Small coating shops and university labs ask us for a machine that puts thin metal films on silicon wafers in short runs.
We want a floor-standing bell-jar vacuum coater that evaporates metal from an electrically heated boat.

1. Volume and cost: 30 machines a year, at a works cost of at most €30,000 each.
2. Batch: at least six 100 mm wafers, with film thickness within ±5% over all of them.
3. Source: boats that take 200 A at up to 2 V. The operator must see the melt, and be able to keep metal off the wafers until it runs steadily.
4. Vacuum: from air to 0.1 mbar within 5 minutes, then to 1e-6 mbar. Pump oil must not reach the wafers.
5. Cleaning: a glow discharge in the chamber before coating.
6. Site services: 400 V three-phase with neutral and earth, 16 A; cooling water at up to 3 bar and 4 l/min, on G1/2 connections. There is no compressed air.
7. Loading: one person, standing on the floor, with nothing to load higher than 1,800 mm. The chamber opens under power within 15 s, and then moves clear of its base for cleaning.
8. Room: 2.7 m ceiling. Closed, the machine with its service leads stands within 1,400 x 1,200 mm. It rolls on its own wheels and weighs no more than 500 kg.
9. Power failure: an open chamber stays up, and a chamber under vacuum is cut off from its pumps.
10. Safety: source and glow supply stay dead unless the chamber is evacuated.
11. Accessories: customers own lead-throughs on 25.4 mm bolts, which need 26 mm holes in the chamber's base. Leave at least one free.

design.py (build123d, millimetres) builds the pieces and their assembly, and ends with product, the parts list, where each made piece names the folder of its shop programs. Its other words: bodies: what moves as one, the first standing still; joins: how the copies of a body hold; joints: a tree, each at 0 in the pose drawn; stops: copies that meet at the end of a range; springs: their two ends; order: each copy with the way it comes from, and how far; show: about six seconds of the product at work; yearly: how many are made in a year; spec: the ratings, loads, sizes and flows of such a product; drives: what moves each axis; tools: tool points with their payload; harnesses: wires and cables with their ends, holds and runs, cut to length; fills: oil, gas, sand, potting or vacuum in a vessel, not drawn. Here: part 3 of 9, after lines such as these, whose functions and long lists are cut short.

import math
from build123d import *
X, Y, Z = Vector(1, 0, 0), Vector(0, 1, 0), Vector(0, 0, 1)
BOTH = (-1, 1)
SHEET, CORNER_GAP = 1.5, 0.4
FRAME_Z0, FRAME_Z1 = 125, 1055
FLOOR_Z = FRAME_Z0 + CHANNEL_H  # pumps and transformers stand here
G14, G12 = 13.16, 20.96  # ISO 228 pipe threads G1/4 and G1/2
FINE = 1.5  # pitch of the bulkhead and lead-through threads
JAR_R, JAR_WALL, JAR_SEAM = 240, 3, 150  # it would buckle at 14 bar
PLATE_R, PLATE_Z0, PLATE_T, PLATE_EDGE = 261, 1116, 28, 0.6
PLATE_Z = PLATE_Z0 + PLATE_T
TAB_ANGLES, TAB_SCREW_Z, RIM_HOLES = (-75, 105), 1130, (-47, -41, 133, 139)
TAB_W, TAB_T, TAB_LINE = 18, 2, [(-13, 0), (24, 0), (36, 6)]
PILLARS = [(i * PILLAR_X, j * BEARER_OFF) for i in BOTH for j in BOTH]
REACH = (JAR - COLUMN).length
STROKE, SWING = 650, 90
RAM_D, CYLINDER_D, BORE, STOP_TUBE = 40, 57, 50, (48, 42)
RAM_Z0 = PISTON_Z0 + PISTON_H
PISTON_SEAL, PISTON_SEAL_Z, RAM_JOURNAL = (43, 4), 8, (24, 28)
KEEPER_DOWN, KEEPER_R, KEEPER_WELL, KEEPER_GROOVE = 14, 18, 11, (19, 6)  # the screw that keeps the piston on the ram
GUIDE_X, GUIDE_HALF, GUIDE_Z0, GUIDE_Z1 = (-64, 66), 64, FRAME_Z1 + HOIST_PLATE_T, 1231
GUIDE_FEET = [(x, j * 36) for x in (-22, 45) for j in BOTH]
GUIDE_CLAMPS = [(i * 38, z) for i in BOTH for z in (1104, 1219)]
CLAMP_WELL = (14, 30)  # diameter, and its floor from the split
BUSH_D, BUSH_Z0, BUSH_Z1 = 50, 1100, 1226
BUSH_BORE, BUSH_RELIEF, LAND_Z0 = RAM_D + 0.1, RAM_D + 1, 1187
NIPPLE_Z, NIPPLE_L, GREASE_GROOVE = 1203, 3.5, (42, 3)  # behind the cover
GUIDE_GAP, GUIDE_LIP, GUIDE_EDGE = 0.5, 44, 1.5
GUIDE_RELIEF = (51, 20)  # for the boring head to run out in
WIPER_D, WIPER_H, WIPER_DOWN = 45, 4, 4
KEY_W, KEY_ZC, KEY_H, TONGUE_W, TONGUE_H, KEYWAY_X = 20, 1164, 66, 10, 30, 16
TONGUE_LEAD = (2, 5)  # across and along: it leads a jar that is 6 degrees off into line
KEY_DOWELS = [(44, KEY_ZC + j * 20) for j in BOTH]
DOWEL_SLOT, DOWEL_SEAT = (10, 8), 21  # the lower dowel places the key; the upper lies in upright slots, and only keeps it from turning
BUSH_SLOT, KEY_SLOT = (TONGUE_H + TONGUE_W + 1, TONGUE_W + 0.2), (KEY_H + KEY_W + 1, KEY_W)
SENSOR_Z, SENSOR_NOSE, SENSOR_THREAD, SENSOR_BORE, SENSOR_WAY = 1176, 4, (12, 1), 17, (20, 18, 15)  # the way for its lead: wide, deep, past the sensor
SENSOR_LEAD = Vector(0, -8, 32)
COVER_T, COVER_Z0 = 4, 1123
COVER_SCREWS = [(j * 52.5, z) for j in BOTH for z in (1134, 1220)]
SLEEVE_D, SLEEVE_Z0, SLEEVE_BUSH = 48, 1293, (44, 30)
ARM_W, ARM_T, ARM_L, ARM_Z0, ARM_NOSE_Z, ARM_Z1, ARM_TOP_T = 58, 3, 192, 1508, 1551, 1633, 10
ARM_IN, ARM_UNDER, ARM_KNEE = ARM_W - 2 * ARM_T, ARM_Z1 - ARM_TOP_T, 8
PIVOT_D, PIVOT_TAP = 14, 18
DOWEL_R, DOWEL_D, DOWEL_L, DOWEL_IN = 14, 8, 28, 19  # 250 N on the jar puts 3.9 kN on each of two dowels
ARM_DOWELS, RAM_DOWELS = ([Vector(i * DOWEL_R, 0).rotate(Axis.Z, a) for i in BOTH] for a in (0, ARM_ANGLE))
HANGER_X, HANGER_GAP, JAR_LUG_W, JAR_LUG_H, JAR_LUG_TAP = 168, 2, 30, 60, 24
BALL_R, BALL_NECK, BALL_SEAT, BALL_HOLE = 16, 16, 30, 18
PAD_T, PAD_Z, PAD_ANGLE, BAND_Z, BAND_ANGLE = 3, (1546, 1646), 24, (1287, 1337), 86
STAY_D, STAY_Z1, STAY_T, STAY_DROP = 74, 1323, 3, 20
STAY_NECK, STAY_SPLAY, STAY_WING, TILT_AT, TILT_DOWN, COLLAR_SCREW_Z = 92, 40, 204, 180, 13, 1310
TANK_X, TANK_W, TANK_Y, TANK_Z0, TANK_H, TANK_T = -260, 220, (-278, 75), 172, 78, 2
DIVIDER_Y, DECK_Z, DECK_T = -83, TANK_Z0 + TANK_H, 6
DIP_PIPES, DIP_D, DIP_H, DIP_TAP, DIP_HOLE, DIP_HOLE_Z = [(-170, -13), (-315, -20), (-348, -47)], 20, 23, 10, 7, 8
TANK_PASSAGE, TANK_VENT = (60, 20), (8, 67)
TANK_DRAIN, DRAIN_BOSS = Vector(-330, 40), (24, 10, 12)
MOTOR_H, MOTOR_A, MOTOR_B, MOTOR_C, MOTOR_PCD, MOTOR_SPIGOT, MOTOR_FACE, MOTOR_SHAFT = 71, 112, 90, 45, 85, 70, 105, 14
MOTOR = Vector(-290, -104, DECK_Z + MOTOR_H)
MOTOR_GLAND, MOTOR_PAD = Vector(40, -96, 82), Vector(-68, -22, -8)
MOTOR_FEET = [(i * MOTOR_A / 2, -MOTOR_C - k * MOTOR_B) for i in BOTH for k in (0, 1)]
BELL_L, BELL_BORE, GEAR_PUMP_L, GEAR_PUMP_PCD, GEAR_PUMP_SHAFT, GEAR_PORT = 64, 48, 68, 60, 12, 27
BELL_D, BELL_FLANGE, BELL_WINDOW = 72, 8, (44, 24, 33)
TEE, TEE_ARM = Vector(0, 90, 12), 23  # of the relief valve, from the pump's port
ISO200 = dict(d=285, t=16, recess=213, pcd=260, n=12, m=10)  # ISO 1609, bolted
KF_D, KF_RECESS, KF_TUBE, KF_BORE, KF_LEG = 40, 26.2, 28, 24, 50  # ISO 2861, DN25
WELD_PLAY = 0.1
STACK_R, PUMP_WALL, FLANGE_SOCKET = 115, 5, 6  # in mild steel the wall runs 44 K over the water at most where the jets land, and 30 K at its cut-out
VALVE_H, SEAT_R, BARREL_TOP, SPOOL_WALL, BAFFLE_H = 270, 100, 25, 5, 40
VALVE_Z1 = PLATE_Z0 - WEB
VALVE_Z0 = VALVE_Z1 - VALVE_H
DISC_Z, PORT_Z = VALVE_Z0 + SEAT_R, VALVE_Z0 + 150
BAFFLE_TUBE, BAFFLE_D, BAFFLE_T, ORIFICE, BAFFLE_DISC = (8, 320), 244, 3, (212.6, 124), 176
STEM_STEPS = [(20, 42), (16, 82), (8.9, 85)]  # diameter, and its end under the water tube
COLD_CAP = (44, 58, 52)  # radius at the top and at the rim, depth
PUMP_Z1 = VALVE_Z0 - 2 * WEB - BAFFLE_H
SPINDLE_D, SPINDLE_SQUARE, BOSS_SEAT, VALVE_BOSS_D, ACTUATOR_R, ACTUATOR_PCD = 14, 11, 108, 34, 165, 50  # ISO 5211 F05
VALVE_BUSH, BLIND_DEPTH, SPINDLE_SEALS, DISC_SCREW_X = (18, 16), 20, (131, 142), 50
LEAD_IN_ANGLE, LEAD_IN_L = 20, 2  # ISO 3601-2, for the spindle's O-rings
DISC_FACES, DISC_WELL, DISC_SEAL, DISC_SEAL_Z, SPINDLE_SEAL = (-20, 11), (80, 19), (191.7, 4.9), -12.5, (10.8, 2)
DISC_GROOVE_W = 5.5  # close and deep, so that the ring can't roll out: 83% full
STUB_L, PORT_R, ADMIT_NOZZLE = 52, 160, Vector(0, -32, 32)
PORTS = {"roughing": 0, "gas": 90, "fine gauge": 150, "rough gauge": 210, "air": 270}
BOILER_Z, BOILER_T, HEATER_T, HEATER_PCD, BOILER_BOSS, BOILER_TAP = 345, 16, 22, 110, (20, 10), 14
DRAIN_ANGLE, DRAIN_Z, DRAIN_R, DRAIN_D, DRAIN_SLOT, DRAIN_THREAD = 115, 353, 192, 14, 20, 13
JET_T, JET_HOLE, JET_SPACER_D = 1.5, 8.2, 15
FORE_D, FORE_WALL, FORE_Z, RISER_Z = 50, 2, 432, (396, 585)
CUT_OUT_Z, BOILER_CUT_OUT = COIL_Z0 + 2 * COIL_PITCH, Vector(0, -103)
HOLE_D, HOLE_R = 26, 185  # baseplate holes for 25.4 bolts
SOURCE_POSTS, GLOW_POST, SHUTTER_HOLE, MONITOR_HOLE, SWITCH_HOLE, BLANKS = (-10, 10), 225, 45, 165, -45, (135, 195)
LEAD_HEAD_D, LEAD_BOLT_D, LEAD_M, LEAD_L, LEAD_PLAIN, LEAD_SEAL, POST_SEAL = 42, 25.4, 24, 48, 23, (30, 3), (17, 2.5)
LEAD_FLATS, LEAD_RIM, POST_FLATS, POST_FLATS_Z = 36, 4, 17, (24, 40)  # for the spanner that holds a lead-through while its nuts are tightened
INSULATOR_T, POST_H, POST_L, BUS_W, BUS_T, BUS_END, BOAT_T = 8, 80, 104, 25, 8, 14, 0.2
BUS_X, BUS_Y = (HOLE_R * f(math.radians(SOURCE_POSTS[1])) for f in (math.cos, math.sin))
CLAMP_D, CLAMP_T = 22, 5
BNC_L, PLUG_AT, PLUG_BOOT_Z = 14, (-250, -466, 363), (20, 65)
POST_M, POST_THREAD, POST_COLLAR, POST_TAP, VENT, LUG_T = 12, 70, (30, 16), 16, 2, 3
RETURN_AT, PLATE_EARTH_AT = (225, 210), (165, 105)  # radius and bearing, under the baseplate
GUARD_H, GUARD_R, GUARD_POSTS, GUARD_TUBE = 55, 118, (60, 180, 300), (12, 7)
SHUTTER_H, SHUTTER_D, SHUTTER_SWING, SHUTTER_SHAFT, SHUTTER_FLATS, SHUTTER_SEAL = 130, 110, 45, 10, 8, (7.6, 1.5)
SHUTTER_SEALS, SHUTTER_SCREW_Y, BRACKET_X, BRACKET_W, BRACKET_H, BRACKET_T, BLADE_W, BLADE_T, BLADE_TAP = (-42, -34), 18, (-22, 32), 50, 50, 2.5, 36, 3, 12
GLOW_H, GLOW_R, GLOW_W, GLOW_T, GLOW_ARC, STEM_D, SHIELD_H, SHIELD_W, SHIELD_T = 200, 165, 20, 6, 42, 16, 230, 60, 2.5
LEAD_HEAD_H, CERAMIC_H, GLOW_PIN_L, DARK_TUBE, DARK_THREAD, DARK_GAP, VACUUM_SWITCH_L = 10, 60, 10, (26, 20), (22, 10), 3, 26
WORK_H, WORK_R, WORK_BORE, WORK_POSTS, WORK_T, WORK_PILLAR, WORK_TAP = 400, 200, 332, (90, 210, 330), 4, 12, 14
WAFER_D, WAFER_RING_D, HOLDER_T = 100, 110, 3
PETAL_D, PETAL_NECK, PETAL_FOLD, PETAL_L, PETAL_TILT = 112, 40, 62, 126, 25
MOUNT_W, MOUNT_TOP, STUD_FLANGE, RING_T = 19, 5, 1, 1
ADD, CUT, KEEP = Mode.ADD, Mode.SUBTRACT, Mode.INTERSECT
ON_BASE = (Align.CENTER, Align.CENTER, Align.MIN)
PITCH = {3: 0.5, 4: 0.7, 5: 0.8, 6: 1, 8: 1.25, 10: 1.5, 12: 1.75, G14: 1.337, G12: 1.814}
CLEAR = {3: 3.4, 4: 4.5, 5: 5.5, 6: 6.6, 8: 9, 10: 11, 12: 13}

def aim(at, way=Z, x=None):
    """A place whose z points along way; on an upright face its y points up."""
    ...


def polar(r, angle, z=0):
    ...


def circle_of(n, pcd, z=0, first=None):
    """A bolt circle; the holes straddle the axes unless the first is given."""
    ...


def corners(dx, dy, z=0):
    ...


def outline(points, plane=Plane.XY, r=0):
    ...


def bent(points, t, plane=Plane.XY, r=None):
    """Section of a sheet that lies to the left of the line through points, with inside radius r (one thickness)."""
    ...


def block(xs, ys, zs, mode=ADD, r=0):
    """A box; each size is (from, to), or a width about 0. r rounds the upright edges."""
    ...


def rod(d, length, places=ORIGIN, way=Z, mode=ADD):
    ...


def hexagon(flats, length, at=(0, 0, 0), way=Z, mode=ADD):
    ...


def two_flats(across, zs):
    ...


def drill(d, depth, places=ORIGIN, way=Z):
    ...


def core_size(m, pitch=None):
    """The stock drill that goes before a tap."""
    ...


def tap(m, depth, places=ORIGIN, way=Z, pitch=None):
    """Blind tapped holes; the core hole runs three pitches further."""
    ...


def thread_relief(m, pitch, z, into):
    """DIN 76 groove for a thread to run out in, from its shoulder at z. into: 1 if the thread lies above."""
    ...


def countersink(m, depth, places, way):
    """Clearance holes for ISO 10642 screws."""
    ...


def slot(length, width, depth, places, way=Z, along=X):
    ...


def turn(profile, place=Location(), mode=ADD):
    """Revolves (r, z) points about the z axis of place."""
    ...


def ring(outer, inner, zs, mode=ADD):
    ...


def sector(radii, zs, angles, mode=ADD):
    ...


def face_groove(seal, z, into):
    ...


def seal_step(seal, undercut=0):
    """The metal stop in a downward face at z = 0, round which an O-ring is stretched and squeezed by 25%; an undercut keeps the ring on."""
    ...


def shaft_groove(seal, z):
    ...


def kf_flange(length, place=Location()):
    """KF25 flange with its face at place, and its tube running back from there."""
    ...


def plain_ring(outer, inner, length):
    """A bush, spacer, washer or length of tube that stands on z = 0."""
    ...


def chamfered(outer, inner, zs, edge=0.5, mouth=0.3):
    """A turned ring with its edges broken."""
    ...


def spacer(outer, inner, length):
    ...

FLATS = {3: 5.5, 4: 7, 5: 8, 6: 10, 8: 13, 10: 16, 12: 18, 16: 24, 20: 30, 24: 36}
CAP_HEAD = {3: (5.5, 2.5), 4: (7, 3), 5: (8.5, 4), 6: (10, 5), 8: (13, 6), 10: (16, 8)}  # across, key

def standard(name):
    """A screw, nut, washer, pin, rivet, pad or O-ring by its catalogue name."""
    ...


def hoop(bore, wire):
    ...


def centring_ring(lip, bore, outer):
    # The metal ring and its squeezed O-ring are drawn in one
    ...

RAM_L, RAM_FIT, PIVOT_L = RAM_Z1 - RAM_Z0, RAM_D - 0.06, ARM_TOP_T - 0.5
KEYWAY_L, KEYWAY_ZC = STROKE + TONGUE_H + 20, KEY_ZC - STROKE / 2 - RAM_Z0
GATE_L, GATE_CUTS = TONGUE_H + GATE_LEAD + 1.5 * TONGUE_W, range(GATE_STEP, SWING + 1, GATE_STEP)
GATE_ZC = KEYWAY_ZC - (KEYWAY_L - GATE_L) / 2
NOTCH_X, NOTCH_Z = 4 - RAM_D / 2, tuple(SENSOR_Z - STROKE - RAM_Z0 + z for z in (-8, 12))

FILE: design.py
def ram_profile(stock=0):
    """(r, z) from the tip of the piston's journal to the top of the pivot."""
    r, journal, length, pivot, top = RAM_FIT / 2, RAM_JOURNAL[0] / 2 - 0.04, RAM_JOURNAL[1], PIVOT_D / 2 - 0.03, RAM_L + PIVOT_L
    return [(journal - 1.5, -length), (journal, 1.5 - length), (journal, 0), (r - 1, 0), (r + stock, 1 + stock), (r + stock, RAM_L - 1 - stock), (r - 1, RAM_L),
            (pivot, RAM_L), (pivot, top - 1), (pivot - 0.5, top)]


def keeper_groove():
    root, wide = KEEPER_GROOVE
    return [(r, s * wide / 2 - KEEPER_DOWN) for s in BOTH for r in (root / 2, RAM_D / 2)[::-s]]


def make_hoist_ram():
    """It turns with the arm. The keyway keeps the jar over the baseplate; at the top the gate lets it swing, and a swung jar can sink only until the gate's roof lies on the key."""
    with BuildPart() as part:
        turn([(0, -RAM_JOURNAL[1]), *ram_profile(), (0, RAM_L + PIVOT_L)])
        turn(keeper_groove(), mode=CUT)
        tap(8, PIVOT_TAP, [(0, 0, RAM_L + PIVOT_L)], -Z)
        drill(DOWEL_D, DOWEL_IN, [p + Z * RAM_L for p in RAM_DOWELS], -Z)
        slot(KEYWAY_L, TONGUE_W, 5, [(KEYWAY_X, 0, KEYWAY_ZC)], X, Z)  # keyway
        for a in GATE_CUTS:
            slot(GATE_L, TONGUE_W, 5, [polar(KEYWAY_X, a, GATE_ZC)], polar(1, a), Z)  # gate
        block((-RAM_D / 2, NOTCH_X), RAM_D, NOTCH_Z, CUT)  # seen by the top sensor
    return part.part


def make_stop_tube():
    # Rides on the piston and meets the guide bush at full stroke
    return plain_ring(*STOP_TUBE, BUSH_Z0 - STROKE - RAM_Z0)


def make_guide_bush():
    """Only its short land bears, with play for the ram's flexing, so that the piston takes the other half of the jar's 197 N m, 300 or more below:
    655 N on each at most. The hoist would hang only at a friction of 0.46."""
    top, (groove, wide) = BUSH_Z1 - BUSH_Z0, GREASE_GROOVE
    with BuildPart() as part:
        chamfered(BUSH_D, BUSH_RELIEF, (0, top), mouth=0.8)
        ring(BUSH_RELIEF + 1, BUSH_BORE, (LAND_Z0 - BUSH_Z0, top - WIPER_DOWN - WIPER_H))
        drill(groove, wide, [Z * (NIPPLE_Z - BUSH_Z0 - wide / 2)])
        drill(6, BUSH_D, [Z * (NIPPLE_Z - BUSH_Z0)], -X)
        ring(WIPER_D, RAM_D - 1, (top - WIPER_DOWN - WIPER_H, top - WIPER_DOWN), CUT)
        slot(*BUSH_SLOT, BUSH_D, [(0, 0, KEY_ZC - BUSH_Z0)], X, Z)
        drill(SENSOR_THREAD[0], BUSH_D, [(0, 0, SENSOR_Z - BUSH_Z0)], -X)
    return part.part


def make_grease_nipple():
    with BuildPart() as part:
        turn([(0, -NIPPLE_L), (3, -NIPPLE_L), (3, 3), (2.2, 4.5), (2.2, 5.5), (3.25, 7), (3.25, 8.5), (2, 10), (0, 10)])
        hexagon(7, 3)
    return part.part


def make_ram_wiper():
    return plain_ring(WIPER_D, RAM_FIT, WIPER_H)


def make_guide_key():
    half, top, (across, along) = TONGUE_W / 2 - 0.03, TONGUE_H / 2, TONGUE_LEAD
    flank = [(half, -top), (half, top - along), (half - across, top)]
    with BuildPart() as part:
        block((BUSH_D / 2 + 0.2, GUIDE_X[1] - 4), KEY_W - 0.1, KEY_H)
        extrude(outline(flank + [(-y, z) for y, z in flank[::-1]], Plane.YZ.offset(KEYWAY_X + 0.3)), BUSH_D / 2, dir=X)
        drill(8, KEY_W, [(x, -KEY_W / 2, z - KEY_ZC) for x, z in KEY_DOWELS], Y)
    return part.part


def guide_half(side):
    """Half of the ram's guide, split on y = 0. The pair clamps the cylinder's top and the bush, and holds the key."""
    def up(z):
        return z - GUIDE_Z0
    gap = side * GUIDE_GAP / 2
    lower, upper = ((x, 0, up(z)) for x, z in KEY_DOWELS)
    block(GUIDE_X, (gap, side * GUIDE_HALF), (0, up(GUIDE_Z1)))
    drill(CYLINDER_D, up(BUSH_Z0))
    drill(BUSH_D, up(BUSH_Z1))
    drill(*GUIDE_RELIEF, [(0, 0, up(BUSH_Z1))], -Z)
    drill(GUIDE_LIP, up(GUIDE_Z1))
    slot(*KEY_SLOT, GUIDE_X[1], [(0, 0, up(KEY_ZC))], X, Z)
    drill(DOWEL_SLOT[1], DOWEL_SEAT, [lower], side * Y)
    slot(*DOWEL_SLOT, DOWEL_SEAT, [upper], side * Y, Z)
    drill(SENSOR_BORE, -GUIDE_X[0], [(0, 0, up(z)) for z in (SENSOR_Z, NIPPLE_Z)], -X)
    slot(2 * (up(SENSOR_Z) + SENSOR_WAY[2]), *SENSOR_WAY[:2], [(GUIDE_X[0], 0, 0)], X, Z)
    tap(4, 11, [(GUIDE_X[0], y, up(z)) for y, z in COVER_SCREWS if y * side > 0], X)
    tap(8, 18, [(x, y) for x, y in GUIDE_FEET if y * side > 0])


def make_outer_guide_half():
    with BuildPart() as part:
        guide_half(-1)
        tap(8, 24, [(x, 0, z - GUIDE_Z0) for x, z in GUIDE_CLAMPS], -Y)
        chamfer(part.edges().group_by(Axis.Y)[0].group_by(Axis.Z)[-1], GUIDE_EDGE)
    return part.part


def make_inner_guide_half():
    with BuildPart() as part:
        guide_half(1)
        drill(CLEAR[8], GUIDE_HALF, [(x, 0, z - GUIDE_Z0) for x, z in GUIDE_CLAMPS], Y)
        drill(CLAMP_WELL[0], GUIDE_HALF, [(x, CLAMP_WELL[1], z - GUIDE_Z0) for x, z in GUIDE_CLAMPS], Y)
        chamfer(part.edges().group_by(Axis.Y)[-1].group_by(Axis.Z)[-1], GUIDE_EDGE)
    return part.part


def make_guide_cover():
    with BuildPart() as part:
        block(2 * GUIDE_HALF, (0, GUIDE_Z1 - COVER_Z0), (0, COVER_T), r=2)
        countersink(4, COVER_T, [(y, z - COVER_Z0, COVER_T) for y, z in COVER_SCREWS], -Z)
    return part.part


def make_top_sensor():
    with BuildPart() as part:
        rod(12, SENSOR_NOSE)
        rod(16, SENSOR_LEAD.Z + 2, [(0, 0, SENSOR_NOSE)])
    return part.part


def make_arm_dowel():
    return standard(f"ISO2338 {DOWEL_D}x{DOWEL_L}")


def make_sleeve_bush():
    return plain_ring(SLEEVE_BUSH[0], RAM_D, SLEEVE_BUSH[1])


def make_pivot_washer():
    return plain_ring(24, 8.4, 2)


SLEEVE_BORE = RAM_D + 1


def make_arm_sleeve():
    """Slides over the ram, and bears on it in a bush at its foot."""
    top, step, r, bore, seat = ARM_UNDER - SLEEVE_Z0, ARM_Z0 - SLEEVE_Z0, SLEEVE_D / 2, SLEEVE_BORE / 2, SLEEVE_BUSH[0] / 2
    with BuildPart() as part:
        turn([(seat, 1), (seat + 0.4, 0), (r - 0.5, 0), (r, 0.5), (r, step), (ARM_IN / 2, step), (ARM_IN / 2, top), (bore, top), (bore, SLEEVE_BUSH[1]), (seat, SLEEVE_BUSH[1])])
    return part.part


def make_arm_wrap():
    """One sheet, rolled round the sleeve; its lower edge rises toward the jar."""
    with BuildPart() as part:
        with BuildSketch():
            Circle(ARM_W / 2)
            Rectangle(ARM_L, ARM_W, align=(Align.MIN, Align.CENTER))
            Circle(ARM_IN / 2, mode=CUT)
            Rectangle(ARM_L, ARM_IN, align=(Align.MIN, Align.CENTER), mode=CUT)
        extrude(amount=ARM_Z1 - ARM_Z0)
        extrude(outline([(ARM_KNEE, 0), (ARM_L, 0), (ARM_L, ARM_NOSE_Z - ARM_Z0)], Plane.XZ), ARM_W, both=True, mode=CUT)
        fillet(part.edges().filter_by(Axis.Y).group_by(Axis.X)[-1], 4)
    return part.part


def make_arm_top():
    with BuildPart() as part:
        rod(ARM_IN, ARM_TOP_T)
        block((0, ARM_L - 3), ARM_IN, (0, ARM_TOP_T))
        drill(PIVOT_D, ARM_TOP_T)
        drill(DOWEL_D, ARM_TOP_T, ARM_DOWELS)
        with Locations((HANGER_X, 0, ARM_TOP_T)):
            CounterSinkHole(BALL_HOLE / 2, BALL_SEAT / 2, counter_sink_angle=90)
    return part.part

def make_arm_floor():
    with BuildPart() as part:
        block((20, ARM_L - 10), ARM_IN, (0, ARM_T))
    return part.part


def make_stay_collar():
    with BuildPart() as part:
        ring(STAY_D, SLEEVE_D + 0.1, (0, STAY_Z1 - STAY_T - SLEEVE_Z0))
        chamfer(part.edges().group_by(Axis.Z)[0], 1)
        for p in circle_of(3, 2):
            drill(8, STAY_D, [(0, 0, COLLAR_SCREW_Z - SLEEVE_Z0)], p)
    return part.part


def stay_wing(side):
    """Start of a folded edge of the stay, the way along it, and the way out from it."""
    return Vector(STAY_NECK, side * STAY_D / 2), polar(1, side * STAY_SPLAY), polar(1, side * (STAY_SPLAY + 90))


def make_stay():
    """Forked plate from the collar to the jar; its top is z = 0, its outer edges are folded down."""
    t, wings = STAY_T, [stay_wing(side) for side in BOTH]
    left, right = ([Vector(0, p.Y), p, p + along * STAY_WING] for p, along, out in wings)
    with BuildPart() as part:
        extrude(outline([(p.X, p.Y) for p in left + right[::-1]]), t, dir=-Z)
        rod(STAY_D, t, way=-Z)
        drill(2 * (JAR_R + PAD_T + 1), t, [(REACH, 0, 0)], -Z)
        for side, (p, along, out) in zip(BOTH, wings):
            end = Plane(origin=p, x_dir=out, z_dir=along * side)
            extrude(outline([(-2 * t, 0), (1, 0), (1, -t), (-2 * t, -t)], end.offset(-t * side)), STAY_WING + 20, dir=along, mode=CUT)
            extrude(bent([(0, -STAY_DROP), (0, 0), (-2 * t - 1, 0)], t, end), STAY_WING, dir=along)
            drill(6, t, [p + along * TILT_AT - Z * TILT_DOWN], -out)
        drill(SLEEVE_D + 0.4, t, way=-Z)
    return part.part


# ================================================================ Hydraulic power pack
TANK_L, TANK_IN = TANK_Y[1] - TANK_Y[0], TANK_W - 2 * TANK_T


def make_tank_trough():
    half = TANK_W / 2
    with BuildPart() as part:
        extrude(bent([(-half, TANK_H), (-half, 0), (half, 0), (half, TANK_H)], TANK_T, Plane.XZ), TANK_L, dir=Y)
        drill(CLEAR[10], TANK_T, [TANK_DRAIN - Vector(TANK_X, TANK_Y[0])])
    return part.part


def make_tank_bulkhead():
    with BuildPart() as part:
        block(TANK_IN, (0, TANK_T), (TANK_T, TANK_H))
        fillet(part.edges().filter_by(Axis.Y).group_by(Axis.Z)[0], TANK_T)
    return part.part


def make_tank_baffle():
    """Oil passes under it and air through it. The ram takes 1.3 of the 4.5 litres, which leaves 43 mm: the suction fitting stays under the oil."""
    blank, (wide, high), (vent, z) = make_tank_bulkhead(), TANK_PASSAGE, TANK_VENT
    with BuildPart() as part:
        add(blank)
        block(wide, (0, TANK_T), (0, high), CUT)
        drill(vent, TANK_T, [(0, 0, z)], Y)
    return part.part


def make_motor_deck():
    """Origin under the motor's face."""
    x = TANK_X - MOTOR.X
    with BuildPart() as part:
        block((x - TANK_IN / 2, x + TANK_IN / 2), (TANK_Y[0] + TANK_T - MOTOR.Y, DIVIDER_Y - MOTOR.Y), (-DECK_T, 0))
        drill(6, DECK_T, MOTOR_FEET, -Z)
    return part.part


def make_tank_foot():
    return spacer(30, 10, TANK_Z0 - FLOOR_Z)


def make_drain_boss():
    return spacer(*DRAIN_BOSS)


def make_dip_pipe():
    """Stands on the tank's floor; a hose's fitting is screwed into it, under the oil."""
    with BuildPart() as part:
        ring(DIP_D, core_size(G14), (0, DIP_H))
        drill(G14, DIP_TAP, [Z * DIP_H], -Z)
        drill(DIP_HOLE, DIP_D, [(-DIP_D / 2, 0, DIP_HOLE_Z)], X)
    return part.part


def make_hoist_motor():
    """The shaft points along +y from the face at y = 0."""
    with BuildPart() as part:
        turn([(0, 2.5), (MOTOR_SPIGOT / 2, 2.5), (MOTOR_SPIGOT / 2, 0), (MOTOR_FACE / 2, 0), (MOTOR_FACE / 2, -12), (66, -18), (66, -30), (56, -32),
              (56, -146), (70, -146), (70, -206), (0, -206)], aim((0, 0, 0), Y))
        fillet(part.edges().filter_by(GeomType.CIRCLE).group_by(Axis.Y)[0], 28)  # fan cowl
        with BuildSketch(Plane.XZ.offset(34)):
            with PolarLocations(62, 30):
                Rectangle(16, 3)
        extrude(amount=110)
        for i in BOTH:
            block((i * 36, i * 68), (-MOTOR_C + 10, -MOTOR_C - MOTOR_B - 10), (-MOTOR_H, 9 - MOTOR_H), r=4)
            block((i * 36, i * 46), (-66, -114), (-MOTOR_H, -34))
        extrude(outline([(-46, 9 - MOTOR_H), (-66, 9 - MOTOR_H), (-46, -42)], Plane.XZ.offset(66)), 48)  # seat of the rating plate
        with Locations(aim((-56, -90, -52), Z - X)):  # the plate and its rivets
            Box(44, 24, 1)
            with GridLocations(38, 18, 2, 2):
                Cylinder(1.5, 3)
        with Locations(aim(MOTOR_PAD, X)):
            Box(MOUNT_W + 1, MOUNT_W + 1, 20, align=ON_BASE)
        for p in circle_of(4, 134):  # lugs and screws of the end shield
            rod(13, 14, [(p.X, -18, p.Y)], -Y)
            hexagon(FLATS[5], 3.5, (p.X, -18, p.Y), Y)
        with BuildSketch(Plane.XZ.offset(203)), GridLocations(12, 12, 5, 5):  # grille of the fan cowl
            Rectangle(9, 9)
        extrude(amount=3, mode=CUT)
        block(77, (-130.5, -53.5), (40, 90), r=7)  # terminal box and its lid
        block(80, (-132, -52), (90, 104), r=8)
        fillet(part.edges().group_by(Axis.Z)[-1], 2)
        rod(7, 2, [c + Y * -92 for c in corners(64, 64, 104)])
        rod(20, 100, [MOTOR_GLAND + X * 15], -X)  # gland, and a plug on the other side
        drill(13, 4, [MOTOR_GLAND - X * 85], X)
        drill(14, 30, [(x, y, 9 - MOTOR_H) for x, y in MOTOR_FEET])
        drill(7, 9, [(x, y, -MOTOR_H) for x, y in MOTOR_FEET])
        drill(6, 12, [(p.X, 0, p.Y) for p in circle_of(4, MOTOR_PCD)], -Y)
        drill(MOTOR_SHAFT + 0.1, 153, [(0, 3, 0)], -Y)
    return part.part


def make_hoist_motor_shaft():
    # Drawn in one with its key
    wide, proud = MOTOR_KEY
    with BuildPart() as part:
        rod(MOTOR_SHAFT, 180, [(0, 30, 0)], -Y)
        block((0, MOTOR_SHAFT / 2 + proud), (8, 28), wide)
    return part.part


def make_bell_housing():
    """Centres the gear pump on the motor's spigot."""
    spigot, face, r, bore = MOTOR_SPIGOT / 2 + 0.02, MOTOR_FACE / 2, BELL_D / 2, BELL_BORE / 2
    with BuildPart() as part:
        turn([(spigot, 0.5), (spigot + 0.5, 0), (face - 0.5, 0), (face, 0.5), (face, BELL_FLANGE - 0.5), (face - 0.5, BELL_FLANGE), (r, BELL_FLANGE), (r, BELL_L - 0.5),
              (r - 0.5, BELL_L), (bore + 0.5, BELL_L), (bore, BELL_L - 0.5), (bore, 3), (spigot, 3)])
        drill(CLEAR[6], BELL_FLANGE, circle_of(4, MOTOR_PCD))
        tap(6, 15, circle_of(4, GEAR_PUMP_PCD, BELL_L), -Z)
        slot(*BELL_WINDOW[:2], r + 1, [(0, 0, BELL_WINDOW[2])], X, Z)  # window for the coupling's screws
    return part.part


COUPLING_D, COUPLING_L, COUPLING_HUB, COUPLING_Y, COUPLING_SCREWS = 30, 47, 17, 13, (9, 36)
MOTOR_KEY, GEAR_PUMP_KEY = (5, 2), (4, 1.5)  # ISO 773: wide, and proud of the shaft
LINER_BORE, LINER_Y, LINER_HOLE = 43, (2.7, BELL_L - 3.2), 7


def make_pump_coupling():
    # Two keyed hubs and the spider between their jaws, which takes 0.17 of offset and 1 degree, drawn in one
    with BuildPart() as part:
        chamfered(COUPLING_D, 10, (0, COUPLING_L))
        for d, (wide, proud), zs in ((MOTOR_SHAFT, MOTOR_KEY, (0, COUPLING_HUB + 1)), (GEAR_PUMP_SHAFT, GEAR_PUMP_KEY, (COUPLING_L - COUPLING_HUB - 1, COUPLING_L))):
            drill(d + 0.02, zs[1] - zs[0], [Z * zs[0]])
            block((-d / 2 - proud - 0.3, 0), wide + 0.02, zs, CUT)
        for k in range(4):  # the gaps at the jaws' tips
            z = (COUPLING_HUB, COUPLING_L - COUPLING_HUB - 1.5)[k % 2]
            sector((11, COUPLING_D), (z, z + 1.5), (90 * k - 65, 90 * k + 65), CUT)
        drill(6, COUPLING_D, [(0, 0, z) for z in COUPLING_SCREWS], X)
    return part.part


def make_coupling_guard():
    """A clear liner behind the bell housing's window, between the spigots of motor and pump: a key passes its two holes, a finger doesn't."""
    with BuildPart() as part:
        ring(BELL_BORE - 0.2, LINER_BORE, LINER_Y)
        drill(LINER_HOLE, BELL_BORE, [Z * (COUPLING_Y + z) for z in COUPLING_SCREWS], X)
    return part.part


def make_gear_pump():
    with BuildPart() as part:
        turn([(0, -3), (BELL_BORE / 2 - 0.02, -3), (BELL_BORE / 2 - 0.02, 0), (40, 0), (40, 54), (38, 54), (38, GEAR_PUMP_L), (20, GEAR_PUMP_L), (16, 86), (0, 86)])
        block(84, 30, (GEAR_PORT - 15, GEAR_PORT + 15))
        drill(CLEAR[6], GEAR_PUMP_L, circle_of(4, GEAR_PUMP_PCD))
        drill(GEAR_PUMP_SHAFT + 0.1, 53, [(0, 0, -3)])
        for i in BOTH:
            drill(G14, 12, [(i * 42, 0, GEAR_PORT)], -i * X)
    return part.part


def make_gear_pump_shaft():
    # Drawn in one with its key
    (wide, proud), tip = GEAR_PUMP_KEY, COUPLING_Y + COUPLING_L - COUPLING_HUB - BELL_L
    with BuildPart() as part:
        rod(GEAR_PUMP_SHAFT, 50 - tip, [Z * tip])
        block((-GEAR_PUMP_SHAFT / 2 - proud, 0), wide, (tip + 1, tip + 15))
    return part.part


def make_relief_valve():
    """Screws into the pump's outlet, and keeps the sinking jar from turning the pump back; its tee leads to the cylinder and, past the relief seat and a throttle, to the tank."""
    with BuildPart() as part:
        rod(G14, 20, [(0, 0, -10)])
        rod(20, TEE.Y + 14, [(0, -12, TEE.Z)], Y)
        hexagon(17, 10, (0, 0, 18))
        hexagon(10, 14, TEE - Y * 12)
        rod(13, 2 * TEE_ARM - 2, [TEE - X * (TEE_ARM - 1)], X)
        for i in BOTH:
            hexagon(15, 11, TEE + X * i * TEE_ARM, -i * X)
    return part.part


def make_lowering_valve():
    with BuildPart() as part:
        rod(G14, 10, way=-Z)
        block(26, 26, (0, 36))
        rod(30, 38, [(0, 0, 36)])
        hexagon(15, 12, (13, 0, 18), X)
    return part.part


def make_suction_fitting():
    with BuildPart() as part:
        rod(G14, 9, way=-Z)
        hexagon(19, 18)
        drill(8, 27, [(0, 0, -9)])
    return part.part


def make_return_fitting():
    with BuildPart() as part:
        rod(G14, 18, [(0, 0, -9)])
        hexagon(17, 6)
        hexagon(14, 10, (0, 0, 8))
        drill(6, 27, [(0, 0, -9)])
    return part.part


def make_leak_fitting():
    with BuildPart() as part:
        rod(10, 3, way=-Z)
        hexagon(15, 34)
        hexagon(13, 22, (0, 0, 25), -Y)
        drill(6, 31, [(0, 0, -3)])
        drill(5, 22, [(0, 0, 25)], -Y)
    return part.part


# ================================================================ Baseplate and chamber fittings
LEAD_HOLES = [*SOURCE_POSTS, GLOW_POST, SHUTTER_HOLE, MONITOR_HOLE, SWITCH_HOLE, *BLANKS]


def stack_bolts(z):
    return circle_of(ISO200["n"], ISO200["pcd"], z)


def make_baseplate():
    """Its top is z = 0; underneath it is an ISO-F 200 face. It is lifted by eye bolts in the three threads of the work pillars."""
    with BuildPart() as part:
        ring(2 * PLATE_R, ISO200["recess"], (-PLATE_T, 0))
        chamfer(part.edges().filter_by(GeomType.CIRCLE).group_by(SortBy.RADIUS)[-1], PLATE_EDGE)
        drill(HOLE_D, PLATE_T, [polar(HOLE_R, a) for a in LEAD_HOLES], -Z)
        tap(10, 18, stack_bolts(-PLATE_T) + [(x, y, -PLATE_T) for x, y in PILLARS])
        tap(6, 12, [polar(WORK_R, a) for a in WORK_POSTS] + [polar(GUARD_R, a) for a in GUARD_POSTS], -Z)
        tap(6, 12, [polar(*at, -PLATE_T) for at in (RETURN_AT, PLATE_EARTH_AT)])
        for a in TAB_ANGLES:
            tap(5, 12, [polar(PLATE_R, a, TAB_SCREW_Z - PLATE_Z)], polar(-1, a))
        for a in RIM_HOLES:
            tap(5, 10, [polar(PLATE_R, a, 9 - PLATE_T)], polar(-1, a))
    return part.part


def make_baseplate_pillar():
    return spacer(25, CLEAR[10], PLATE_Z0 - FRAME_Z1)


def make_guide_tab():
    """Leads the jar's flange onto the baseplate."""
    with BuildPart() as part:
        extrude(bent(TAB_LINE, TAB_T, Plane.YZ), TAB_W / 2, both=True)
        drill(CLEAR[5], TAB_T)
    return part.part


def lead_bolt(head):
    """Baseplate bolt for a 26 hole: head and O-ring in the vacuum, M24 x 1.5 below."""
    r, shank, screw, step = LEAD_HEAD_D / 2, LEAD_BOLT_D / 2, LEAD_M / 2, seal_step(LEAD_SEAL)
    turn([(0, -LEAD_L), (screw - 1.2, -LEAD_L), (screw, 1.2 - LEAD_L), (screw, -LEAD_PLAIN), (shank, -LEAD_PLAIN), (shank, 0), *step, (r, step[1][1]),
          (r, head - 0.5), (r - 0.5, head), (0, head)])
    thread_relief(LEAD_M, FINE, -LEAD_PLAIN, -1)
    two_flats(LEAD_FLATS, (LEAD_RIM, head))


def vented_tap(m, depth, z, way):
    """A blind thread on the axis, in the vacuum: a cross hole lets the air out from under its screw."""
    tap(m, depth, [Z * z], way)
    drill(VENT, 2 * m, [Z * z + way * (depth + 1.5 * PITCH[m])], X)


def vented(name):
    screw = standard(name)
    with BuildPart() as part:
        add(screw)
        Cylinder(0.75, 200, mode=CUT)
    return part.part


def make_guard_screw():
    return vented("ISO4762 M6x65")


def make_pillar_stud():
    return vented("ISO4026 M6x20")


def make_port_blank():
    with BuildPart() as part:
        lead_bolt(LEAD_HEAD_H)
    return part.part


def make_post_insulator():
    with BuildPart() as part:
        ring(LEAD_HEAD_D, POST_M + 0.1, (0, INSULATOR_T))
        ring(HOLE_D - 0.2, POST_M + 0.1, (0.5 - PLATE_T / 2, 0))
        face_groove(LEAD_SEAL, 0, 1)
        face_groove(POST_SEAL, INSULATOR_T, -1)
    return part.part


def make_earthing_bush():
    """In place of the lower insulator of the second post: it ties the source's common pole to the earthed baseplate."""
    with BuildPart() as part:
        ring(LEAD_HEAD_D, POST_M + 0.1, (0, INSULATOR_T))
        ring(HOLE_D - 0.2, POST_M + 0.1, (-INSULATOR_T, 0))
    return part.part


def make_current_post():
    """M12 below the baseplate takes the nut and the cable's lug. Both nuts are tightened against its flats before bus arm and boat go on; the clamped stack then holds 20 N m."""
    r, collar, top = POST_M / 2, POST_COLLAR[0] / 2, POST_COLLAR[1]
    with BuildPart() as part:
        turn([(0, -POST_L), (r - 1.2, -POST_L), (r, 1.2 - POST_L), (r, INSULATOR_T), (collar, INSULATOR_T), (collar, top), (10, top), (10, POST_H - 0.5), (9.5, POST_H), (0, POST_H)])
        vented_tap(8, POST_TAP, POST_H, -Z)
        two_flats(POST_FLATS, POST_FLATS_Z)
    return part.part


LUG_KNEE, LUG_WAY = Vector(16, 0, LUG_T / 2), (X + Z).normalized()
LUG_MOUTH = LUG_KNEE + LUG_WAY * 38


def make_cable_lug():
    with BuildPart() as part:
        block((-13, LUG_KNEE.X + 3), 23, (0, LUG_T), r=4)
        turn([(0, 0), (1.5, 0), (8.5, 11), (8.5, 38), (0, 38)], aim(LUG_KNEE, LUG_WAY))
        drill(CLEAR[POST_M], LUG_T)
    return part.part


def make_bus_arm():
    """Carries 1 A/mm2, and soaks up the heat of the boat's end: its tip warms by 100 K in a run of three minutes."""
    with BuildPart() as part:
        block((-BUS_END, BUS_X + BUS_END), BUS_W, (0, BUS_T))
        drill(CLEAR[8], BUS_T, [(BUS_X, 0)])
        drill(6, BUS_T)
    return part.part


def make_boat_clamp():
    return spacer(CLAMP_D, CLEAR[6], CLAMP_T)


def make_boat():
    """At 200 A it takes 170 W and its middle passes 1500 C; each end gives 50 W to its clamp."""
    with BuildPart() as part:
        block(16, 2 * BUS_Y + 20, (0, BOAT_T))
        turn([(0, -3), (4, -3), (7, 0), (0, 0)])
        turn([(0, BOAT_T - 3), (3.9, BOAT_T - 3), (6.9, BOAT_T), (0, BOAT_T)], mode=CUT)
        drill(CLEAR[6], BOAT_T, [(0, j * BUS_Y) for j in BOTH])
    return part.part


def make_glow_lead_through():
    """Its SHV jack below is earthed all round, and its contact lies too deep for a finger even when the plug is out."""
    with BuildPart() as part:
        lead_bolt(LEAD_HEAD_H)
        rod(*DARK_THREAD, [Z * LEAD_HEAD_H])
        rod(9.6, BNC_L, [-Z * LEAD_L], -Z)
        drill(STEM_D, LEAD_L + CERAMIC_H, [Z * (2 - LEAD_L)])
    return part.part


def make_glow_insulator():
    # Alumina in one length, 40 proud of the steel; drawn in one with the threaded tip of its brazed pin
    with BuildPart() as part:
        rod(STEM_D, LEAD_L - 2 + CERAMIC_H, [Z * CERAMIC_H], -Z)
        rod(6, GLOW_PIN_L, [Z * CERAMIC_H])
    return part.part


def make_glow_stem():
    with BuildPart() as part:
        rod(STEM_D, GLOW_H - CERAMIC_H)
        vented_tap(6, WORK_TAP, 0, Z)
        vented_tap(6, WORK_TAP, GLOW_H - CERAMIC_H, -Z)
    return part.part


def make_dark_space_tube():
    """Earthed, and 2 off the stem and the ceramic: no glow burns in so narrow a gap, and no film reaches the ceramic."""
    with BuildPart() as part:
        ring(*DARK_TUBE, (0, GLOW_H - DARK_GAP - LEAD_HEAD_H))
        tap(DARK_THREAD[0], DARK_THREAD[1] + 2 * FINE, pitch=FINE)
    return part.part


def make_vacuum_switch():
    """Air in the jar presses its bellows, and forces its contact open."""
    with BuildPart() as part:
        lead_bolt(LEAD_HEAD_H)
        rod(20, VACUUM_SWITCH_L, [-Z * LEAD_L], -Z)
        drill(4, LEAD_HEAD_H, [Z * LEAD_HEAD_H], -Z)
    return part.part


def make_glow_bar():
    with BuildPart() as part:
        with BuildSketch():
            SlotArc(Edge.make_circle(GLOW_R, start_angle=-GLOW_ARC, end_angle=GLOW_ARC), GLOW_W)
            SlotCenterPoint(((GLOW_R + HOLE_R) / 2 + 2, 0), (HOLE_R, 0), GLOW_W)
        extrude(amount=GLOW_T)
        drill(CLEAR[6], GLOW_T, [(HOLE_R, 0)])
    return part.part


def make_glow_shield():
    """Earthed by its work pillar; keeps the electrons of the glow bar off the substrates."""
    pillar = polar(WORK_R, WORK_POSTS[1] - GLOW_POST)
    with BuildPart() as part:
        with BuildSketch() as sketch:
            SlotArc(Edge.make_circle(GLOW_R, start_angle=-GLOW_ARC, end_angle=GLOW_ARC), SHIELD_W)
            with Locations(pillar):
                Circle(18)
            fillet(sketch.vertices().filter_by(lambda v: abs(Vector(v).length - GLOW_R - SHIELD_W / 2) < 0.01).sort_by_distance(pillar)[:2], 20)
        extrude(amount=SHIELD_T)
        drill(WORK_PILLAR + 0.2, SHIELD_T, [pillar])
    return part.part


def set_collar(bore):
    """DIN 705 A, as wide as its bore, with a set screw M5."""
    with BuildPart() as part:
        chamfered(bore + 10, bore, (0, bore))
        drill(5, bore, [Z * bore / 2], -X)
    return part.part


def make_shield_collar():
    return set_collar(WORK_PILLAR)


def make_shutter_collar():
    return set_collar(SHUTTER_SHAFT)


def make_port_guard():
    """Keeps spatter and flakes out of the valve."""
    with BuildPart() as part:
        rod(2 * GUARD_R + 24, SHEET)
        drill(CLEAR[6], SHEET, [polar(GUARD_R, a) for a in GUARD_POSTS])
    return part.part


def make_guard_spacer():
    return plain_ring(*GUARD_TUBE, GUARD_H)


def make_shutter_bearing():
    with BuildPart() as part:
        lead_bolt(LEAD_HEAD_H)
        drill(SHUTTER_SHAFT, LEAD_L + LEAD_HEAD_H, [(0, 0, -LEAD_L)])
        turn([(0, -LEAD_L), (SHUTTER_SHAFT / 2 + 1, -LEAD_L), (0, SHUTTER_SHAFT / 2 + 1 - LEAD_L)], mode=CUT)  # lead-in for the O-rings
    return part.part


SHUTTER_DRIVE_Z = -PLATE_T - BRACKET_H


def make_shutter_shaft():
    """Air presses its collar against the bearing."""
    low, top = SHUTTER_DRIVE_Z - 12, SHUTTER_H + BLADE_T - 0.2
    with BuildPart() as part:
        rod(SHUTTER_SHAFT - 0.05, top - low, [(0, 0, low)])
        chamfer(part.edges().group_by(Axis.Z)[0], 0.6)
        for z in SHUTTER_SEALS:
            shaft_groove(SHUTTER_SEAL, z)
        two_flats(SHUTTER_FLATS, (low, SHUTTER_DRIVE_Z + 2))
        two_flats(SHUTTER_FLATS, (SHUTTER_H, top))
        vented_tap(5, BLADE_TAP, top, -Z)
    return part.part


def flatted_hole(zs):
    with BuildSketch(Plane.XY.offset(zs[0])) as hole:
        Circle(SHUTTER_SHAFT / 2 + 0.05)
        Rectangle(2 * SHUTTER_SHAFT, SHUTTER_FLATS + 0.1, mode=KEEP)
    extrude(hole.sketch, zs[1] - zs[0], mode=CUT)


def make_shutter_blade():
    with BuildPart() as part:
        rod(SHUTTER_D, BLADE_T, [(-HOLE_R, 0)])
        block((-HOLE_R, BLADE_W / 2), BLADE_W, (0, BLADE_T), r=8)
        flatted_hole((0, BLADE_T))
    return part.part


def make_blade_washer():
    return plain_ring(15, 5.3, 1.2)


def make_shutter_bracket():
    tip, back = BRACKET_X
    with BuildPart() as part:
        extrude(bent([(tip, -BRACKET_H), (back, -BRACKET_H), (back, 0), (tip, 0)], BRACKET_T, Plane.XZ), BRACKET_W / 2, both=True)
        drill(LEAD_M + 0.5, BRACKET_T, way=-Z)
        drill(18, BRACKET_T, [(0, 0, -BRACKET_H)])
        drill(CLEAR[4], BRACKET_T, [(0, j * SHUTTER_SCREW_Y, -BRACKET_H) for j in BOTH])
    return part.part


def make_shutter_motor():
    with BuildPart() as part:
        rod(48, 46, way=-Z)
        drill(16.1, 20, way=-Z)
        drill(4, 9, [(0, j * SHUTTER_SCREW_Y) for j in BOTH], -Z)
    return part.part


def make_shutter_motor_hub():
    with BuildPart() as part:
        rod(16, 20, way=-Z)
        flatted_hole((-12, 0))
    return part.part


def make_crystal_monitor():
    """Uncooled head for a 14 crystal, which looks at the source from beside the substrates. Its instrument stands apart, and plugs into the BNC socket below."""
    top = WORK_H - 45
    with BuildPart() as part:
        lead_bolt(LEAD_HEAD_H)
        rod(8, top)
        rod(9.6, BNC_L, [(0, 0, -LEAD_L)], -Z)
        rod(30, 20, [(5, 0, top + 8)], (-HOLE_R, 0, POST_H - top))
    return part.part


def make_monitor_plug():
    with BuildPart() as part:
        turn([(4.9, 0), (7.2, 0), (7.2, 5), (6, 5), (6, 10), (7.2, 10), (7.2, 14), (6, 14), (6, PLUG_BOOT_Z[0]), (0, PLUG_BOOT_Z[0]), (0, 8), (4.9, 8)])
    return part.part


def make_monitor_plug_boot():
    start, end = PLUG_BOOT_Z
    with BuildPart() as part:
        turn([(0, start), (8, start), (8, start + 14), (4.5, end), (0, end)])
    return part.part


def make_work_pillar():
    with BuildPart() as part:
        rod(WORK_PILLAR, WORK_H)
        vented_tap(6, WORK_TAP, 0, Z)
        vented_tap(6, WORK_TAP, WORK_H, -Z)
    return part.part


def make_work_ring():
    with BuildPart() as part:
        ring(2 * WORK_R + 24, WORK_BORE, (0, WORK_T))
        drill(CLEAR[6], WORK_T, [polar(WORK_R, a) for a in WORK_POSTS])
    return part.part


PETALS, PETAL_SLOPE = range(30, 360, 60), polar(PETAL_L, PETAL_TILT)
DOME_H = PETAL_SLOPE.Y
WAFERS = [Pos(0, 0, DOME_H + HOLDER_T), *(Rot(Z=a) * Pos(PETAL_FOLD, 0, DOME_H) * Rot(Y=PETAL_TILT) * Pos(PETAL_L / 2, 0, HOLDER_T) for a in PETALS)]


def make_substrate_holder():
    """A calotte: six petals are folded down toward the source.
    Three of them run on as feet, which drop over the heads of the ring's screws."""
    top, knee = [(0, DOME_H), (PETAL_FOLD, DOME_H)], PETAL_FOLD + PETAL_SLOPE.X
    with BuildPart() as part:
        for a in PETALS:
            rest = [(knee, 0), (WORK_R + 12, 0)] if a in WORK_POSTS else [((PETAL_FOLD + knee) / 2, DOME_H / 2)]
            extrude(bent(top + rest, HOLDER_T, Plane(Rot(Z=a) * Plane.XZ.location)), PETAL_NECK / 2, both=True)
        with Locations(*[place * Pos(0, 0, -HOLDER_T) for place in WAFERS]):
            Cylinder(PETAL_D / 2, HOLDER_T, align=ON_BASE)
            Cylinder((WAFER_D - 7) / 2, HOLDER_T, align=ON_BASE, mode=CUT)
        drill(CAP_HEAD[6][0] + 2, HOLDER_T, [polar(WORK_R, a) for a in WORK_POSTS])
    return part.part


def make_wafer_ring():
    """Tacked on the holder, it makes the pocket in which a wafer lies face down."""
    return plain_ring(WAFER_RING_D, WAFER_D + 0.8, SHEET)


def make_wafer():
    with BuildPart() as part:
        rod(WAFER_D, 0.525)
        block((47.3, WAFER_D), WAFER_D, (0, 1), CUT)
    return part.part


# ================================================================ High-vacuum valve and baffle
FLANGE_STEP = ISO200["t"] - FLANGE_SOCKET


def make_stack_flange():
    """ISO-F 200, face on z = 0, with a socket for the barrel."""
    with BuildPart() as part:
        ring(ISO200["d"], ISO200["recess"], (-ISO200["t"], 0))
        drill(2 * STACK_R + 0.2, FLANGE_SOCKET, [(0, 0, -ISO200["t"])])
        drill(CLEAR[ISO200["m"]], ISO200["t"], stack_bolts(0), -Z)
    return part.part


def make_stack_seal():
    return centring_ring(ISO200["recess"] - 0.3, ISO200["recess"] - 4, ISO200["recess"] + 22)


def valve_seat(stock=0):
    """(r, z) of the cone that touches the ball on which the disc's O-ring swings."""
    return [(SEAT_R - stock - dz * DISC_SEAL_Z / SEAT_R, DISC_SEAL_Z + dz) for dz in (-5, 4)]


def barrel_bore(stock=0):
    return [(STACK_R - SPOOL_WALL, -37), *valve_seat(stock), (SEAT_R + 3, 0)]


def make_valve_barrel(stock=0):
    """The spindle's axis is x. The seat keeps its stock until the valve's body is welded; a spigot centres the port spool."""
    wide = STACK_R - SPOOL_WALL
    foot, spigot = VALVE_Z0 + FLANGE_STEP - DISC_Z, wide - 0.2
    with BuildPart() as part:
        turn([(wide, foot), *barrel_bore(stock), (SEAT_R + 3, BARREL_TOP + 2), (spigot, BARREL_TOP + 2), (spigot, BARREL_TOP), (STACK_R, BARREL_TOP), (STACK_R, foot)])
        for i in BOTH:
            drill(VALVE_BOSS_D, 10, [(i * BOSS_SEAT, 0, 0)], i * X)
            drill(VALVE_BUSH[0] + 0.5, STACK_R, way=i * X)
    return part.part


def make_port_spool():
    with BuildPart() as part:
        ring(2 * STACK_R, 2 * (STACK_R - SPOOL_WALL), (BARREL_TOP, VALVE_Z1 - FLANGE_STEP - DISC_Z))
        for a in PORTS.values():
            drill(KF_TUBE, STACK_R + 1, [(0, 0, PORT_Z - DISC_Z)], polar(1, a))
    return part.part


def make_kf_stub():
    with BuildPart() as part:
        kf_flange(STUB_L)
    return part.part


def make_blind_boss():
    with BuildPart() as part:
        rod(VALVE_BOSS_D - WELD_PLAY, BLIND_DEPTH + 6)
        drill(*VALVE_BUSH)
        drill(SPINDLE_D + 1, BLIND_DEPTH)
    return part.part


def spindle_lead_in(z, into):
    """A mouth at z that is wider than the spindle's O-rings; its edges are polished round after reaming. into: 1 if the bore lies above."""
    r, end = SPINDLE_D / 2, z + into * LEAD_IN_L
    turn([(0, z), (r + LEAD_IN_L * math.tan(math.radians(LEAD_IN_ANGLE)), z), (r, end), (0, end)], mode=CUT)


def make_drive_boss():
    """The spindle's seals run between two bushes; the inner one takes its half of the 3.1 kN of air on the shut disc."""
    length = ACTUATOR_R - BOSS_SEAT
    with BuildPart() as part:
        ring(VALVE_BOSS_D - WELD_PLAY, SPINDLE_D, (0, length))
        ring(65, SPINDLE_D, (length - 8, length))
        drill(*VALVE_BUSH)
        drill(*VALVE_BUSH, [(0, 0, length)], -Z)
        spindle_lead_in(length - VALVE_BUSH[1], -1)
        drill(CLEAR[6], 8, circle_of(4, ACTUATOR_PCD, length), -Z)
    return part.part


def make_valve_bush():
    """Pressed into the welded barrel with a small bore; all three and the seals' land are then drilled and reamed in one line.
    The O-rings pass the outer bush on their way in and out, so both ends lead them in."""
    d, length = VALVE_BUSH
    with BuildPart() as part:
        chamfered(d + 0.04, SPINDLE_D, (0, length))
        spindle_lead_in(0, 1)
        spindle_lead_in(length, -1)
    return part.part


def make_valve_spindle():
    """Along z, from the middle of the disc toward the actuator, whose 35 N m stress the seals' grooves to 245 MPa."""
    with BuildPart() as part:
        rod(SPINDLE_D - 0.1, BOSS_SEAT + BLIND_DEPTH - 0.2 + ACTUATOR_R + 14, [(0, 0, ACTUATOR_R + 14)], -Z)
        chamfer(part.edges().filter_by(GeomType.CIRCLE), 1)
        two_flats(SPINDLE_SQUARE, (ACTUATOR_R, ACTUATOR_R + 14))
        for z in SPINDLE_SEALS:
            shaft_groove(SPINDLE_SEAL, z)
        drill(6, SPINDLE_D, [(0, -SPINDLE_D / 2, i * DISC_SCREW_X) for i in BOTH], Y)
    return part.part


def disc_blank():
    """The rim is part of a ball round the spindle, so it turns in the seat; the well vents the spindle's two holes."""
    with BuildPart() as part:
        Sphere(math.hypot(SEAT_R, DISC_SEAL_Z) - 0.4)
        block(2 * STACK_R, 2 * STACK_R, DISC_FACES, KEEP)
        drill(*DISC_WELL, [Z * DISC_FACES[1]], -Z)
    return part.part


def make_valve_disc():
    """The soft O-ring lies below the spindle. It is squeezed 0.75 (15%), and 0.47 at the worst of cord, end float and turning:
    1.33 N/mm, which takes 28 N m even dry, at a friction of 0.5. The shut disc is centred on three shims before its screws are tightened."""
    blank = disc_blank()
    with BuildPart() as part:
        add(blank)
        ring(2 * STACK_R, DISC_SEAL[0], [DISC_SEAL_Z + s * DISC_GROOVE_W / 2 for s in BOTH], CUT)
        drill(SPINDLE_D, 2 * STACK_R, [(0, -STACK_R, 0)], Y)
        drill(CLEAR[6], DISC_FACES[1], [(0, j * DISC_SCREW_X) for j in BOTH])
    return part.part


def make_disc_seal():
    """As it lies in its groove, stretched by 3% so that it stays there."""
    return hoop(*DISC_SEAL)


def make_valve_actuator():
    """Its capacitors hold 600 J, and run it shut (180 J) when the supply fails."""
    with BuildPart() as part:
        rod(65, 12)
        block(80, (-80, 42), (10, 125), r=12)
        block(68, (-108, -70), (25, 115), r=6)  # capacitor pack
        drill(24.1, 40)
        drill(6, 12, circle_of(4, ACTUATOR_PCD))
    return part.part


def make_valve_actuator_hub():
    with BuildPart() as part:
        rod(24, 40)
        block(SPINDLE_D, SPINDLE_SQUARE + 0.05, (0, 14), CUT)
    return part.part

def make_baffle_ring():
    """Clamped between two ISO-F 200 faces, inside their bolts."""
    with BuildPart() as part:
        ring(BAFFLE_D, ISO200["recess"], (-BAFFLE_H / 2, BAFFLE_H / 2))
        drill(BAFFLE_TUBE[0] + 0.1, BAFFLE_TUBE[1], [(0, -BAFFLE_TUBE[1] / 2, 0)], Y)
    return part.part


def make_baffle_tube():
    return plain_ring(BAFFLE_TUBE[0], BAFFLE_TUBE[0] - 2, BAFFLE_TUBE[1])


def make_baffle_orifice():
    """Brazed in all round. The disc under it overlaps it by 26, so that the valve sees only the dry wall above the cold cap."""
    return plain_ring(*ORIFICE, BAFFLE_T)


def make_baffle_disc():
    return plain_ring(BAFFLE_DISC, STEM_STEPS[1][0] + WELD_PLAY, BAFFLE_T)


def stem_blank():
    with BuildPart() as part:
        for d, end in STEM_STEPS:
            rod(d, end + BAFFLE_TUBE[0] / 2, [-Z * end])
    return part.part


def make_baffle_stem():
    """Its fork is brazed to the water tube, which so cools the disc and the cap."""
    blank = stem_blank()
    with BuildPart() as part:
        add(blank)
        block(BAFFLE_TUBE[0] + WELD_PLAY, 2 * STEM_STEPS[0][0], BAFFLE_TUBE[0], CUT)
    return part.part


def cold_cap_section():
    top, rim, depth = COLD_CAP
    return bent([(CLEAR[8] / 2, 0), (top, 0), (rim, -depth)], JET_T, Plane.XZ, 6)


def make_cold_cap():
    """Hangs over the top jet, and catches the vapour that strays upward from its lip."""
    with BuildPart() as part:
        revolve(cold_cap_section(), Axis.Z)
    return part.part


# ================================================================ Diffusion pump
BODY_Z0 = BOILER_Z - BOILER_T
BOILER_TAPS = [*circle_of(3, HEATER_PCD, -BOILER_T), BOILER_CUT_OUT - Z * BOILER_T]


def make_pump_body():
    with BuildPart() as part:
        ring(2 * STACK_R, 2 * (STACK_R - PUMP_WALL), (0, PUMP_Z1 - FLANGE_STEP - BODY_Z0))
        drill(FORE_PIPE, STACK_R + 1, [(0, 0, FORE_Z - BODY_Z0)], X)
        drill(DRAIN_D, STACK_R + 1, [(0, 0, DRAIN_Z - BODY_Z0)], polar(1, DRAIN_ANGLE))
    return part.part
